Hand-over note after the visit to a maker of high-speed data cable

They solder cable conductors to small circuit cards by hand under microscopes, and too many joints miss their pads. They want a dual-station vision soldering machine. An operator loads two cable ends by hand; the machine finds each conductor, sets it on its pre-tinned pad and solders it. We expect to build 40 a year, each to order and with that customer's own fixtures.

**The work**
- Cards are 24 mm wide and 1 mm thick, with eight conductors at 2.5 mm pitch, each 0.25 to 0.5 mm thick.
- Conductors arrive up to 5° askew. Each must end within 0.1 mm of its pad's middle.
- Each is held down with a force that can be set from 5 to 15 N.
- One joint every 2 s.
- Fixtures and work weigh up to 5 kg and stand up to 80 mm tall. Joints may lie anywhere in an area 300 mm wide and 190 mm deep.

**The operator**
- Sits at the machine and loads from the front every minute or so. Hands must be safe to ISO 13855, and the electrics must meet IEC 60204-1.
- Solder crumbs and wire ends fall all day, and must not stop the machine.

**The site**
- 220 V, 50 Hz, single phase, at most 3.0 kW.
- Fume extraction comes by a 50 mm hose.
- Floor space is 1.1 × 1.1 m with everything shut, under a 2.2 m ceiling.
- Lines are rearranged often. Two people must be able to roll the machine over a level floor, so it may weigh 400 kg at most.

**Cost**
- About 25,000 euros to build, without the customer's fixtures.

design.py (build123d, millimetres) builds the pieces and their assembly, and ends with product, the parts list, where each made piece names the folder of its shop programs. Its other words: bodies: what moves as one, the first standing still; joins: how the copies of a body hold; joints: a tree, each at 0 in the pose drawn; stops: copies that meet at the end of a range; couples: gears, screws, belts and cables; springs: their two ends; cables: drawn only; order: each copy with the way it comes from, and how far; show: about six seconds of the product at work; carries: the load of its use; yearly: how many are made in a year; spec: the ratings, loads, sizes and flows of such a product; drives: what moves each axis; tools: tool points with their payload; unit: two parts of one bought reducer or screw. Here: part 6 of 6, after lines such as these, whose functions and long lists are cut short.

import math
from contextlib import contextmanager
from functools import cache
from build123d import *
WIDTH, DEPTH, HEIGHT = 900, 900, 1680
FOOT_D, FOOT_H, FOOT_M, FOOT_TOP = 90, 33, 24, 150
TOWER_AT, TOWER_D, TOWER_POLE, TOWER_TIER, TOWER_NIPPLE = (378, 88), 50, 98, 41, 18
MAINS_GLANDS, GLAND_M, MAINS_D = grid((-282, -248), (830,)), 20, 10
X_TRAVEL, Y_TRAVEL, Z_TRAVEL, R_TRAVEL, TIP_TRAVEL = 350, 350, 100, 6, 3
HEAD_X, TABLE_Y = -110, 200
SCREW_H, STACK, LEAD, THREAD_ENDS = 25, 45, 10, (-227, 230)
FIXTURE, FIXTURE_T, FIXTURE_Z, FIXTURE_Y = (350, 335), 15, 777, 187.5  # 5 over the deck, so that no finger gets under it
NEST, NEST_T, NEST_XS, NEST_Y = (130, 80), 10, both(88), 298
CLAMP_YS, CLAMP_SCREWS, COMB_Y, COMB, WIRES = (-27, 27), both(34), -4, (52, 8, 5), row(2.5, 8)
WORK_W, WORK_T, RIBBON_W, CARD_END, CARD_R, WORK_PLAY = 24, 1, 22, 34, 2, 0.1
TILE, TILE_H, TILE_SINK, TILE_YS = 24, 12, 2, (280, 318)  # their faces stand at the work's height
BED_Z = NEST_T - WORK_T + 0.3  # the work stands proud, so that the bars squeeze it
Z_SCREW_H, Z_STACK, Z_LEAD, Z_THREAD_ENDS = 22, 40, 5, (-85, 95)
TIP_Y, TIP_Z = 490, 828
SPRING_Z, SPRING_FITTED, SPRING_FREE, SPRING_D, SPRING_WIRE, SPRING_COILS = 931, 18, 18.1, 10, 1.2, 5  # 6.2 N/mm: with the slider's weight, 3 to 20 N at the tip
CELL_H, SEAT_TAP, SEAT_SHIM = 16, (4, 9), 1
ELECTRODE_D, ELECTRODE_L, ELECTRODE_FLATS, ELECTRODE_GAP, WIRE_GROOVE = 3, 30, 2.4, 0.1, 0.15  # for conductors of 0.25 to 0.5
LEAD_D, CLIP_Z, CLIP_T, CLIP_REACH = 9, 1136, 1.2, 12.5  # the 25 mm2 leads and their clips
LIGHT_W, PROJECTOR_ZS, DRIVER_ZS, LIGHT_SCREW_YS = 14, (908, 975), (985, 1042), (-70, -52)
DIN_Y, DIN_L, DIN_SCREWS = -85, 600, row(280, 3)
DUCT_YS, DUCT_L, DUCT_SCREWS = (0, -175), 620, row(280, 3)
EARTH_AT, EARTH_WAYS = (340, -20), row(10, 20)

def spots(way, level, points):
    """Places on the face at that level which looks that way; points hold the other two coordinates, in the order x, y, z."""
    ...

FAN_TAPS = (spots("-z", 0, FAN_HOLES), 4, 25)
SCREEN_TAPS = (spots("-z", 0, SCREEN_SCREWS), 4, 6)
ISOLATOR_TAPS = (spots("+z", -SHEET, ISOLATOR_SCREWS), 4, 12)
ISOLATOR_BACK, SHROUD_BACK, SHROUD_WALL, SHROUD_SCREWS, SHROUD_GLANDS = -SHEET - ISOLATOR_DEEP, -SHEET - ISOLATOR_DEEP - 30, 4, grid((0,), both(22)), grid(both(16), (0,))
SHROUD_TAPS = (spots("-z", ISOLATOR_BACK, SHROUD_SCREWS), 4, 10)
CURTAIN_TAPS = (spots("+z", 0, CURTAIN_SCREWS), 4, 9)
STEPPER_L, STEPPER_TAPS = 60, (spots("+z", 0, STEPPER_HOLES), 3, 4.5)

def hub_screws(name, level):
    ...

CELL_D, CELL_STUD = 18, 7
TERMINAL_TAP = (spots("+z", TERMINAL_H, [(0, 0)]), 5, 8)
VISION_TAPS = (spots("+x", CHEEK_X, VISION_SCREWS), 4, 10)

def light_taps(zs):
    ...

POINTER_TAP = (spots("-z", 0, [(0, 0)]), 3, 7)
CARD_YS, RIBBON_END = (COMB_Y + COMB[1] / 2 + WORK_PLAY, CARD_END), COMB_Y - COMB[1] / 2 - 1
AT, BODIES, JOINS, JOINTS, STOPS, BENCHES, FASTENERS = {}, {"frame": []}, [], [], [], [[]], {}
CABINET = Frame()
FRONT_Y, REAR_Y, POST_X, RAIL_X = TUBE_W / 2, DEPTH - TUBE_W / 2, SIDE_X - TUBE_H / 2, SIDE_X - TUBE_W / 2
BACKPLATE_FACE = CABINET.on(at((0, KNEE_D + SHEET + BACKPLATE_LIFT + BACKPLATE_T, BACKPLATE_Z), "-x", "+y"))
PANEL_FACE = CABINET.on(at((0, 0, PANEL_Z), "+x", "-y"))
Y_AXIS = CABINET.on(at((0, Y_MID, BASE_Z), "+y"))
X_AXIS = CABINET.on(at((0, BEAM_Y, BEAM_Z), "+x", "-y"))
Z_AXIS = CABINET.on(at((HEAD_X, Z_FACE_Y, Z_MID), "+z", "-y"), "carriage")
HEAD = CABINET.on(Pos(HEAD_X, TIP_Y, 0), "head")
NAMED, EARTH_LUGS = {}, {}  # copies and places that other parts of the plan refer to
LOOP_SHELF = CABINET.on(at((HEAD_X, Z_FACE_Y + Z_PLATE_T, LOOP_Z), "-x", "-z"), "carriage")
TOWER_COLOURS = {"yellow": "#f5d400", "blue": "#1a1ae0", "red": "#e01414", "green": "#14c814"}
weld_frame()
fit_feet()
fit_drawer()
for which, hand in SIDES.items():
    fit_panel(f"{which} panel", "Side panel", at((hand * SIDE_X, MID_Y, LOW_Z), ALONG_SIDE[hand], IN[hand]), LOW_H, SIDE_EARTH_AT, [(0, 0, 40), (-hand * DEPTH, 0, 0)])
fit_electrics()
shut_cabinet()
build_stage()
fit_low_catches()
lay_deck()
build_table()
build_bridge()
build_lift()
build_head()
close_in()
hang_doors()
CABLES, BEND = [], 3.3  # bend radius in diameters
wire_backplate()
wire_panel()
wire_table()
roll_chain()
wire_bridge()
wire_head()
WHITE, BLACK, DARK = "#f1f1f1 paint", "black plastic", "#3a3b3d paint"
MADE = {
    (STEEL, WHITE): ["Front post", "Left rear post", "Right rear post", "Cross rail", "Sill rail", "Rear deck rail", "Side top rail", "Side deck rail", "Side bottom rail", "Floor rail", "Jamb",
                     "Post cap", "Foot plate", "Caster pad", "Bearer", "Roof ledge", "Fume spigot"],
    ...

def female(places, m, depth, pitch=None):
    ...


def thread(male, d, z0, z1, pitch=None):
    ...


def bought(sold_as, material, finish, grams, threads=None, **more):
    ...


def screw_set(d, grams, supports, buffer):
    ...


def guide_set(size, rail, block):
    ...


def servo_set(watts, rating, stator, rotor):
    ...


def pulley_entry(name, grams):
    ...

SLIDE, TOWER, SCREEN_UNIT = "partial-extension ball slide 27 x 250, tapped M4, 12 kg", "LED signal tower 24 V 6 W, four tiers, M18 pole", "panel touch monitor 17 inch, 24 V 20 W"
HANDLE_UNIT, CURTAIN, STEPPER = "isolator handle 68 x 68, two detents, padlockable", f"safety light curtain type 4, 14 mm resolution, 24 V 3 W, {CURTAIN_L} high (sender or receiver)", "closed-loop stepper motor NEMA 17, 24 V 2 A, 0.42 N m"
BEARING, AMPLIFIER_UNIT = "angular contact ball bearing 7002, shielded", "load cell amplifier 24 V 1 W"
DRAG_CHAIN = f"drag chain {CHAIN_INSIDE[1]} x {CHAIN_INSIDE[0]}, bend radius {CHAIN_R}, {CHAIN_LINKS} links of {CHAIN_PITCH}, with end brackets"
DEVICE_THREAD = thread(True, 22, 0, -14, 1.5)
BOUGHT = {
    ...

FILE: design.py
    "Door bumper": bought("self-adhesive bumper strip 105 x 12", "rubber", "black rubber", 8),
    "Deck grommet": bought("rubber grommet for a 60 hole", "rubber", "black rubber", 6),
    "Fan": bought("fan 120 x 120 x 25, 24 V 4 W", "PBT-GF30", BLACK, 160, female(*FAN_TAPS)),
    "Fan filter": bought("fan filter 120 with grille", "ABS", "#d8d8d8 plastic", 60),
    "Screen case": bought(SCREEN_UNIT, "aluminium", "#1e1e20 paint", 2700, female(*SCREEN_TAPS)),
    "Screen glass": bought(SCREEN_UNIT, "glass", "#3c3d40 plastic", 430),
    "Power button": bought("push button 22 mm, 24 V 1 A, pink", "PA6", "#e858d8 plastic", 30, DEVICE_THREAD),
    "Reset button": bought("push button 22 mm, 24 V 1 A, red", "PA6", "#e01c24 plastic", 30, DEVICE_THREAD),
    "Data port": bought("USB panel socket 22 mm", "PA6", "#2a2a2c plastic", 22, DEVICE_THREAD),
    "Emergency stop": bought("emergency stop button 22 mm, two break contacts 24 V 3 A", "PA6", "#c81428 plastic", 70, DEVICE_THREAD),
    "Stop collar": bought("emergency stop plate 80", "ABS", "#f0c810 plastic", 12),
    "Panel nut": bought("panel nut M22 x 1.5", "PA6", BLACK, 2, thread(False, 22, 0, 5, 1.5)),
    "Isolator plate": bought(HANDLE_UNIT, "PA6", "#f0d010 plastic", 35),
    "Isolator knob": bought(HANDLE_UNIT, "PA6", BLACK, 25),
    "Isolator switch": bought("main switch, two poles, 230 V 25 A", "PA6", "grey plastic", 170, female(*ISOLATOR_TAPS) + female(*SHROUD_TAPS)),
    "Isolator shroud": bought(f"terminal shroud for a main switch, IP54, two M{GLAND_M} entries", "PC", "grey plastic", 100, female(spots("-z", SHROUD_BACK, SHROUD_GLANDS), GLAND_M, SHROUD_WALL, 1.5)),
    "Cable gland": bought(f"gland M{GLAND_M} x 1.5 for braided cable {MAINS_D}", "brass", "nickel", 45, thread(True, GLAND_M, 0, -8, 1.5)),
    "Gland nut": bought(f"earthing lock nut M{GLAND_M} x 1.5", "brass", "nickel", 6, thread(False, GLAND_M, 0, 4, 1.5)),
    "Tower pole": bought(TOWER, "aluminium", "chrome", 140, thread(True, TOWER_NIPPLE, 0, -14, 1.5)),
    **{f"Tower tier {name}": bought(TOWER, "PC", f"{colour} plastic", 50) for name, colour in TOWER_COLOURS.items()},
    "Tower nut": bought("panel nut M18 x 1.5", "steel", "zinc steel", 8, thread(False, TOWER_NIPPLE, 0, 6, 1.5)),
    "Start button": bought("metal push button 16 mm, high head, one make and one break contact, 24 V 1 A", "stainless steel 304", "#606064 paint", 35, thread(True, 16, 0, -12, 1)),
    "Start button nut": bought("panel nut M16 x 1", "brass", "nickel", 4, thread(False, 16, 0, 4, 1)),
    "Curtain body": bought(CURTAIN, "aluminium", "#b08860 paint", 690, female(*CURTAIN_TAPS)),
    "Curtain lens": bought(CURTAIN, "acrylic", BLACK, 97),
    "Servo drive": bought("servo drive 220 V 400 W, 2.8 A, 8.4 A peak, safe torque off", "ABS", "#2c2c30 plastic", 900),
    "Stepper drive": bought("closed-loop stepper drive 24 V 3 A", "aluminium", "black paint", 280),
    "Mains filter": bought("mains filter 250 V 16 A", "steel", "zinc steel", 350),
    "Power supply": bought("enclosed power supply 220 V to 24 V 14.6 A 350 W", "aluminium", "aluminium", 760),
    "Pulse supply": bought("parallel-gap pulse supply 220 V 800 W, 0 to 2.99 V, 29.9 ms", "steel", "#d0d0c8 paint", 16000),
    "Pulse transformer": bought("pulse transformer 800 W, up to 2.99 V or 300 A", "steel", "#161618 paint", 9000),
    "Computer": bought("fanless industrial computer 24 V 60 W", "aluminium", "black paint", 3200),
    "Device rail": bought(f"top-hat rail 35 x 7.5, {DIN_L} long, EN 60715", "steel", "zinc steel", 200),
    "Breaker": bought("circuit breaker C16, two poles, 230 V, clips on a rail", "PA6", "white plastic", 220),
    "Contactor": bought("contactor 230 V 18 A, coil 24 V, clips on a rail", "PA6", "grey plastic", 330),
    "Safety relay": bought("two-channel safety relay 24 V 3 W, clips on a rail", "PA6", "yellow plastic", 190),
    "Safety controller": bought("configurable safety controller 24 V 5 W, 16 inputs, 6 safe outputs, two-hand type IIIC, clips on a rail", "PA6", "yellow plastic", 290),
    "Controller": bought("motion controller with inputs and outputs, 24 V 12 W, clips on a rail", "ABS", "#44464a plastic", 520),
    "Terminal row": bought("row of 20 terminals 24 A, eight with fuses, clips on a rail", "PA6", "grey plastic", 200),
    "Wire duct": bought(f"slotted wire duct 40 x 40, {DUCT_L} long", "PVC", "grey plastic", 190),
    "Earth bar": bought(f"earth terminal bar, {len(EARTH_WAYS)} ways", "brass", "brass", 200),
    **{f"Drag chain {end} end": bought(DRAG_CHAIN, "PA6-GF30", BLACK, 185) for end in ("fixed", "moving")},  # each with half of the links' mass
    "Mains inlet": bought("locking mains inlet 250 V 16 A with earth, M20", "PA6", "blue plastic", 35, thread(True, 20, 0, 14, 1.5)),
    "Inlet nut": bought("panel nut M20 x 1.5", "PA6", BLACK, 2, thread(False, 20, 0, 5, 1.5)),
    **guide_set(15, 755, 180), **guide_set(12, 150, 34), **guide_set(9, 21, 16),
    **screw_set(16, (750, 240), (400, 300), 8), **screw_set(12, (190, 120), (380, 290), 4),
    **servo_set(200, "0.64 N m", 880, 70), **servo_set(400, "1.27 N m, keyed shaft", 1280, 70), **servo_set(100, "0.32 N m, with 24 V holding brake", 690, 21),
    "Stepper stator": bought(STEPPER, "steel", "black paint", 420, female(*STEPPER_TAPS)),
    "Stepper rotor": bought(STEPPER, "steel", "bright steel", 7),
    "Y coupling": bought("jaw coupling 30 x 35 with clamping hubs, bores 10 and 14, 7.4 N m", "aluminium", "aluminium", 50, female(hub_screws("Y", -0.75), 3, 8)),
    "Z coupling": bought("jaw coupling 25 x 30 with clamping hubs, bores 8, 5 N m", "aluminium", "aluminium", 32, female(hub_screws("Z", -0.75), 3, 7)),
    "X screw pulley": pulley_entry("X screw", 62), "X motor pulley": pulley_entry("X motor", 56), "Spindle pulley": pulley_entry("Spindle", 32), "Stepper pulley": pulley_entry("Stepper", 6),
    "X belt": bought("timing belt HTD 5 mm, 15 wide, endless, 370 long", "rubber", "black rubber", 21, flexible=True),
    "R belt": bought("timing belt GT2, 6 wide, endless, 200 long", "rubber", "black rubber", 1.5, flexible=True),
    "Proximity sensor": bought("flat inductive proximity sensor 24 V 10 mA, 4 mm on any metal", "PBT-GF30", "#e07818 plastic", 6),
    "Spindle bearing inner ring": bought(BEARING, "bearing steel", "bright steel", 11),
    "Spindle bearing outer ring": bought(BEARING, "bearing steel", "bright steel", 19),
    "Spindle nut": bought("self-locking slotted nut M15 x 1", "steel", "blackened steel", 16, thread(False, 15, 0, 8, 1)),
    "Load cell": bought("miniature load cell 50 N, M4 studs, 5 V bridge", "stainless steel 304", "stainless steel", 22, thread(True, 4, 0, -CELL_STUD) + thread(True, 4, CELL_H, CELL_H + CELL_STUD)),
    "Electrode": bought(f"parallel-gap electrode 3.0 x 30, two insulated halves, {ELECTRODE_FLATS} over flats, groove {WIRE_GROOVE} deep", "molybdenum", "grey steel", 1.8),
    "Terminal insulator": bought("stand-off insulator M5, male-female", "bakelite", "#a02818 plastic", 6, thread(True, 5, 0, -8) + female(*TERMINAL_TAP)),
    "Cable lug": bought("tubular cable lug 25 mm2, M5", "copper", "tin", 10),
    "Through lug": bought("tubular through lug 2 x 25 mm2, M5", "copper", "tin", 19),
    "Lead clip": bought(f"P-clip {LEAD_D}, M4", "PA6", BLACK, 0.9),
    "Vision sensor": bought("3D vision sensor with built-in light, 24 V 11 W", "aluminium", "#82283c paint", 520, female(*VISION_TAPS)),
    "Projector driver": bought("laser driver 24 V 1 W", "aluminium", "white paint", 55, female(*light_taps(DRIVER_ZS))),
    "Line projector": bought("laser line projector 24 V 1 W with a swivel lens", "aluminium", "white paint", 70, female(*light_taps(PROJECTOR_ZS))),
    "Sensor hub": bought("passive distribution box 24 V, six M8 sockets", "PBT-GF30", "grey plastic", 60),
    "Amplifier case": bought(AMPLIFIER_UNIT, "ABS", "white plastic", 50),
    "Amplifier face": bought(AMPLIFIER_UNIT, "ABS", "#c01414 plastic", 8),
    "Laser pointer": bought("laser pointer 24 V 0.2 W on a swivel foot", "aluminium", "#501420 paint", 16, female(*POINTER_TAP)),
    "Ceramic tile": bought(f"ceramic disc {TILE} x {TILE_H} (tip dresser, calibration target)", "ceramic", "#202840 plastic", 21),
    "Paddle card": bought("paddle card with tinned pads", "FR4", "#0c5a28 plastic", 1.5, prop=True),
    "Cable end": bought("stripped high-speed data cable", "PVC", "#102060 plastic", 3, prop=True),
}

SOLDER_POINT = {"y": TIP_Y - NEST_Y - CARD_YS[0] - 3, "z": FIXTURE_Z + BED_Z + WORK_T + 0.5 - TIP_Z}
DRESS_POINT = {"y": TIP_Y - TILE_YS[1], "z": FIXTURE_Z - TILE_SINK + TILE_H - TIP_Z}

product = {
    "name": "Dual-station vision soldering machine",
    "yearly": 40,
    "pieces": {
        **{name: {"folder": name.lower().replace(" ", "_"), "material": material, "finish": finish} for (material, finish), names in MADE.items() for name in names},
        **BOUGHT,
        **{name: {"bought": standard} for name, standard in FASTENERS.items()},
    },
    "bodies": BODIES,
    "joins": JOINS,
    "joints": JOINTS,
    "stops": STOPS,
    "couples": [
        *[{"follows": f"{axis} screw", "drive": axis, "ratio": -360 / lead, "between": NAMED[axis]["screw"] + NAMED[axis]["nut"], "unit": True} for axis, lead in (("x", LEAD), ("y", LEAD), ("z", Z_LEAD))],
        {"follows": "x motor", "drive": "x screw", "between": NAMED["X motor"] + NAMED["X screw"], "belt": "X belt-1"},
        {"follows": "r motor", "drive": "r", "between": NAMED["Stepper"] + NAMED["Spindle"], "belt": "R belt-1"},
    ],
    "springs": [{"copy": "Tip spring-1", "from": ["tip", HEAD.point(0, 0, SPRING_Z)], "to": ["rotor", HEAD.point(0, 0, SPRING_Z + SPRING_FITTED)]}],
    "drives": [  # thrust = motor torque x 2 pi / lead x 0.9, and x 0.97 over the X belt
        {"joint": "x", "by": NAMED["x"]["motor"], "rated": 690, "peak": 2070, "speed": 500},
        {"joint": "y", "by": NAMED["y"]["motor"], "rated": 360, "peak": 1080, "speed": 500},
        {"joint": "z", "by": NAMED["z"]["motor"], "rated": 360, "peak": 1080, "speed": 250, "brake": True},
        {"joint": "r", "by": NAMED["r"]["motor"], "rated": 0.5, "peak": 1.2, "speed": 90},
    ],
    "tools": [{"on": "Electrode-1", "at": HEAD.point(0, 0, TIP_Z), "payload_kg": 2}, {"on": "Fixture plate-1", "at": [0, NEST_Y, FIXTURE_Z], "payload_kg": 5}],
    "carries": [{"on": ["Fixture plate-1"], "newtons": 50}],
    # Rails, and the cables that carry them
    #   220 V 13.6 A: inlet, shrouded main switch (armoured cable both ways), C16 breaker, filter, terminals (3 x 2.5 mm2); 6 A fuses to the drives, the pulse supply and the 24 V supply
    #     earth from the inlet to the earth bar, and a wire each to frame, base plate, the four panels, roof, cabinet doors, cable tray and carriage shelf (their seats are masked from the coat),
    #       and to filter, 24 V supply, pulse supply, transformer and the three servo drives, whose motor cables carry it on
    #     through the two contactors: three servo drives (2.8 A, 8.4 A peak; 4 x 0.75 mm2 and an encoder cable to each motor) and the 800 W pulse supply
    #     pulse supply, transformer, then 2 V 300 A for 20 ms in two 25 mm2 leads (1 V lost) to the head's terminals, and two shunts to the jaws
    #   24 V 14.6 A from the power supply, through fused terminals: controller, computer and its screen, safety relay, safety controller, two fans; from the controller, the tower and the bridge board
    #     through the safety relay: the stepper drive (2 A and an encoder cable to the R motor); through the safety controller: the brake
    #     bridge board (2 A fuse): X and Z sensors to the controller's inputs; its transistor switches the Z brake (0.3 A); on to the head's hub
    #     head's hub: vision sensor, projector driver, pointer, R home sensor, load cell amplifier; the Y sensors go straight to the controller
    #   Emergency stop and the two cabinet door switches go to the safety relay, which trips the safety controller and drops both contactors and the stepper drive
    #   Light curtain, the eight guard door switches and both start buttons go to the safety controller. It has the axes braked, and 30 ms later takes away the servo drives' torque
    #     (Y on an output of its own), the stepper's enable, the pulse enable and the brake's supply. The mains stay on and the encoders keep counting, so loading needs no restart
    #     15 ms to answer and 30 to stop ask for 100 mm (ISO 13855); the head, the first thing to trap a hand, is 280 behind the curtain
    #     While the table stands out through the curtain it breaks the lowest beam itself: then only Y can run, and only while both start buttons are held (ISO 13851),
    #       with its drive set to 0.25 m/s and 0.13 N m (74 N); only a stop may use more
    "cables": CABLES,
    "order": BENCHES[0],
    "show": [
        {"move": {"y": SOLDER_POINT["y"], "x": NEST_XS[0] + WIRES[0] - HEAD_X}, "seconds": 1.2},
        {"move": {"z": SOLDER_POINT["z"], "r": R_TRAVEL}, "seconds": 0.6},
        {"move": {"z": SOLDER_POINT["z"] - 2, "tip": 2, "r": 0}, "seconds": 0.4},
        {"move": {"z": 20, "tip": 0}, "seconds": 0.5},
        {"move": {"x": NEST_XS[1] + WIRES[-1] - HEAD_X}, "seconds": 0.8},
        {"move": {"z": SOLDER_POINT["z"], "r": -R_TRAVEL}, "seconds": 0.6},
        {"move": {"z": SOLDER_POINT["z"] - 2, "tip": 2, "r": 0}, "seconds": 0.4},
        {"move": {"z": 0, "tip": 0}, "seconds": 0.5},
        {"move": {"x": -HEAD_X, "y": DRESS_POINT["y"]}, "seconds": 0.4},
        {"move": {"z": DRESS_POINT["z"]}, "seconds": 0.4},
        {"move": {"z": DRESS_POINT["z"] - 2, "tip": 2}, "seconds": 0.2},
        {"move": {"z": 0, "tip": 0}, "seconds": 0.4},
        {"move": {"x": 0, "y": 0}, "seconds": 1},
    ],
    "spec": {"size": [2 * POST_X + FOOT_D, None, HEIGHT + TOWER_POLE + 4 * TOWER_TIER], "grams": 290000, "volts": 220, "watts": 3000},
}
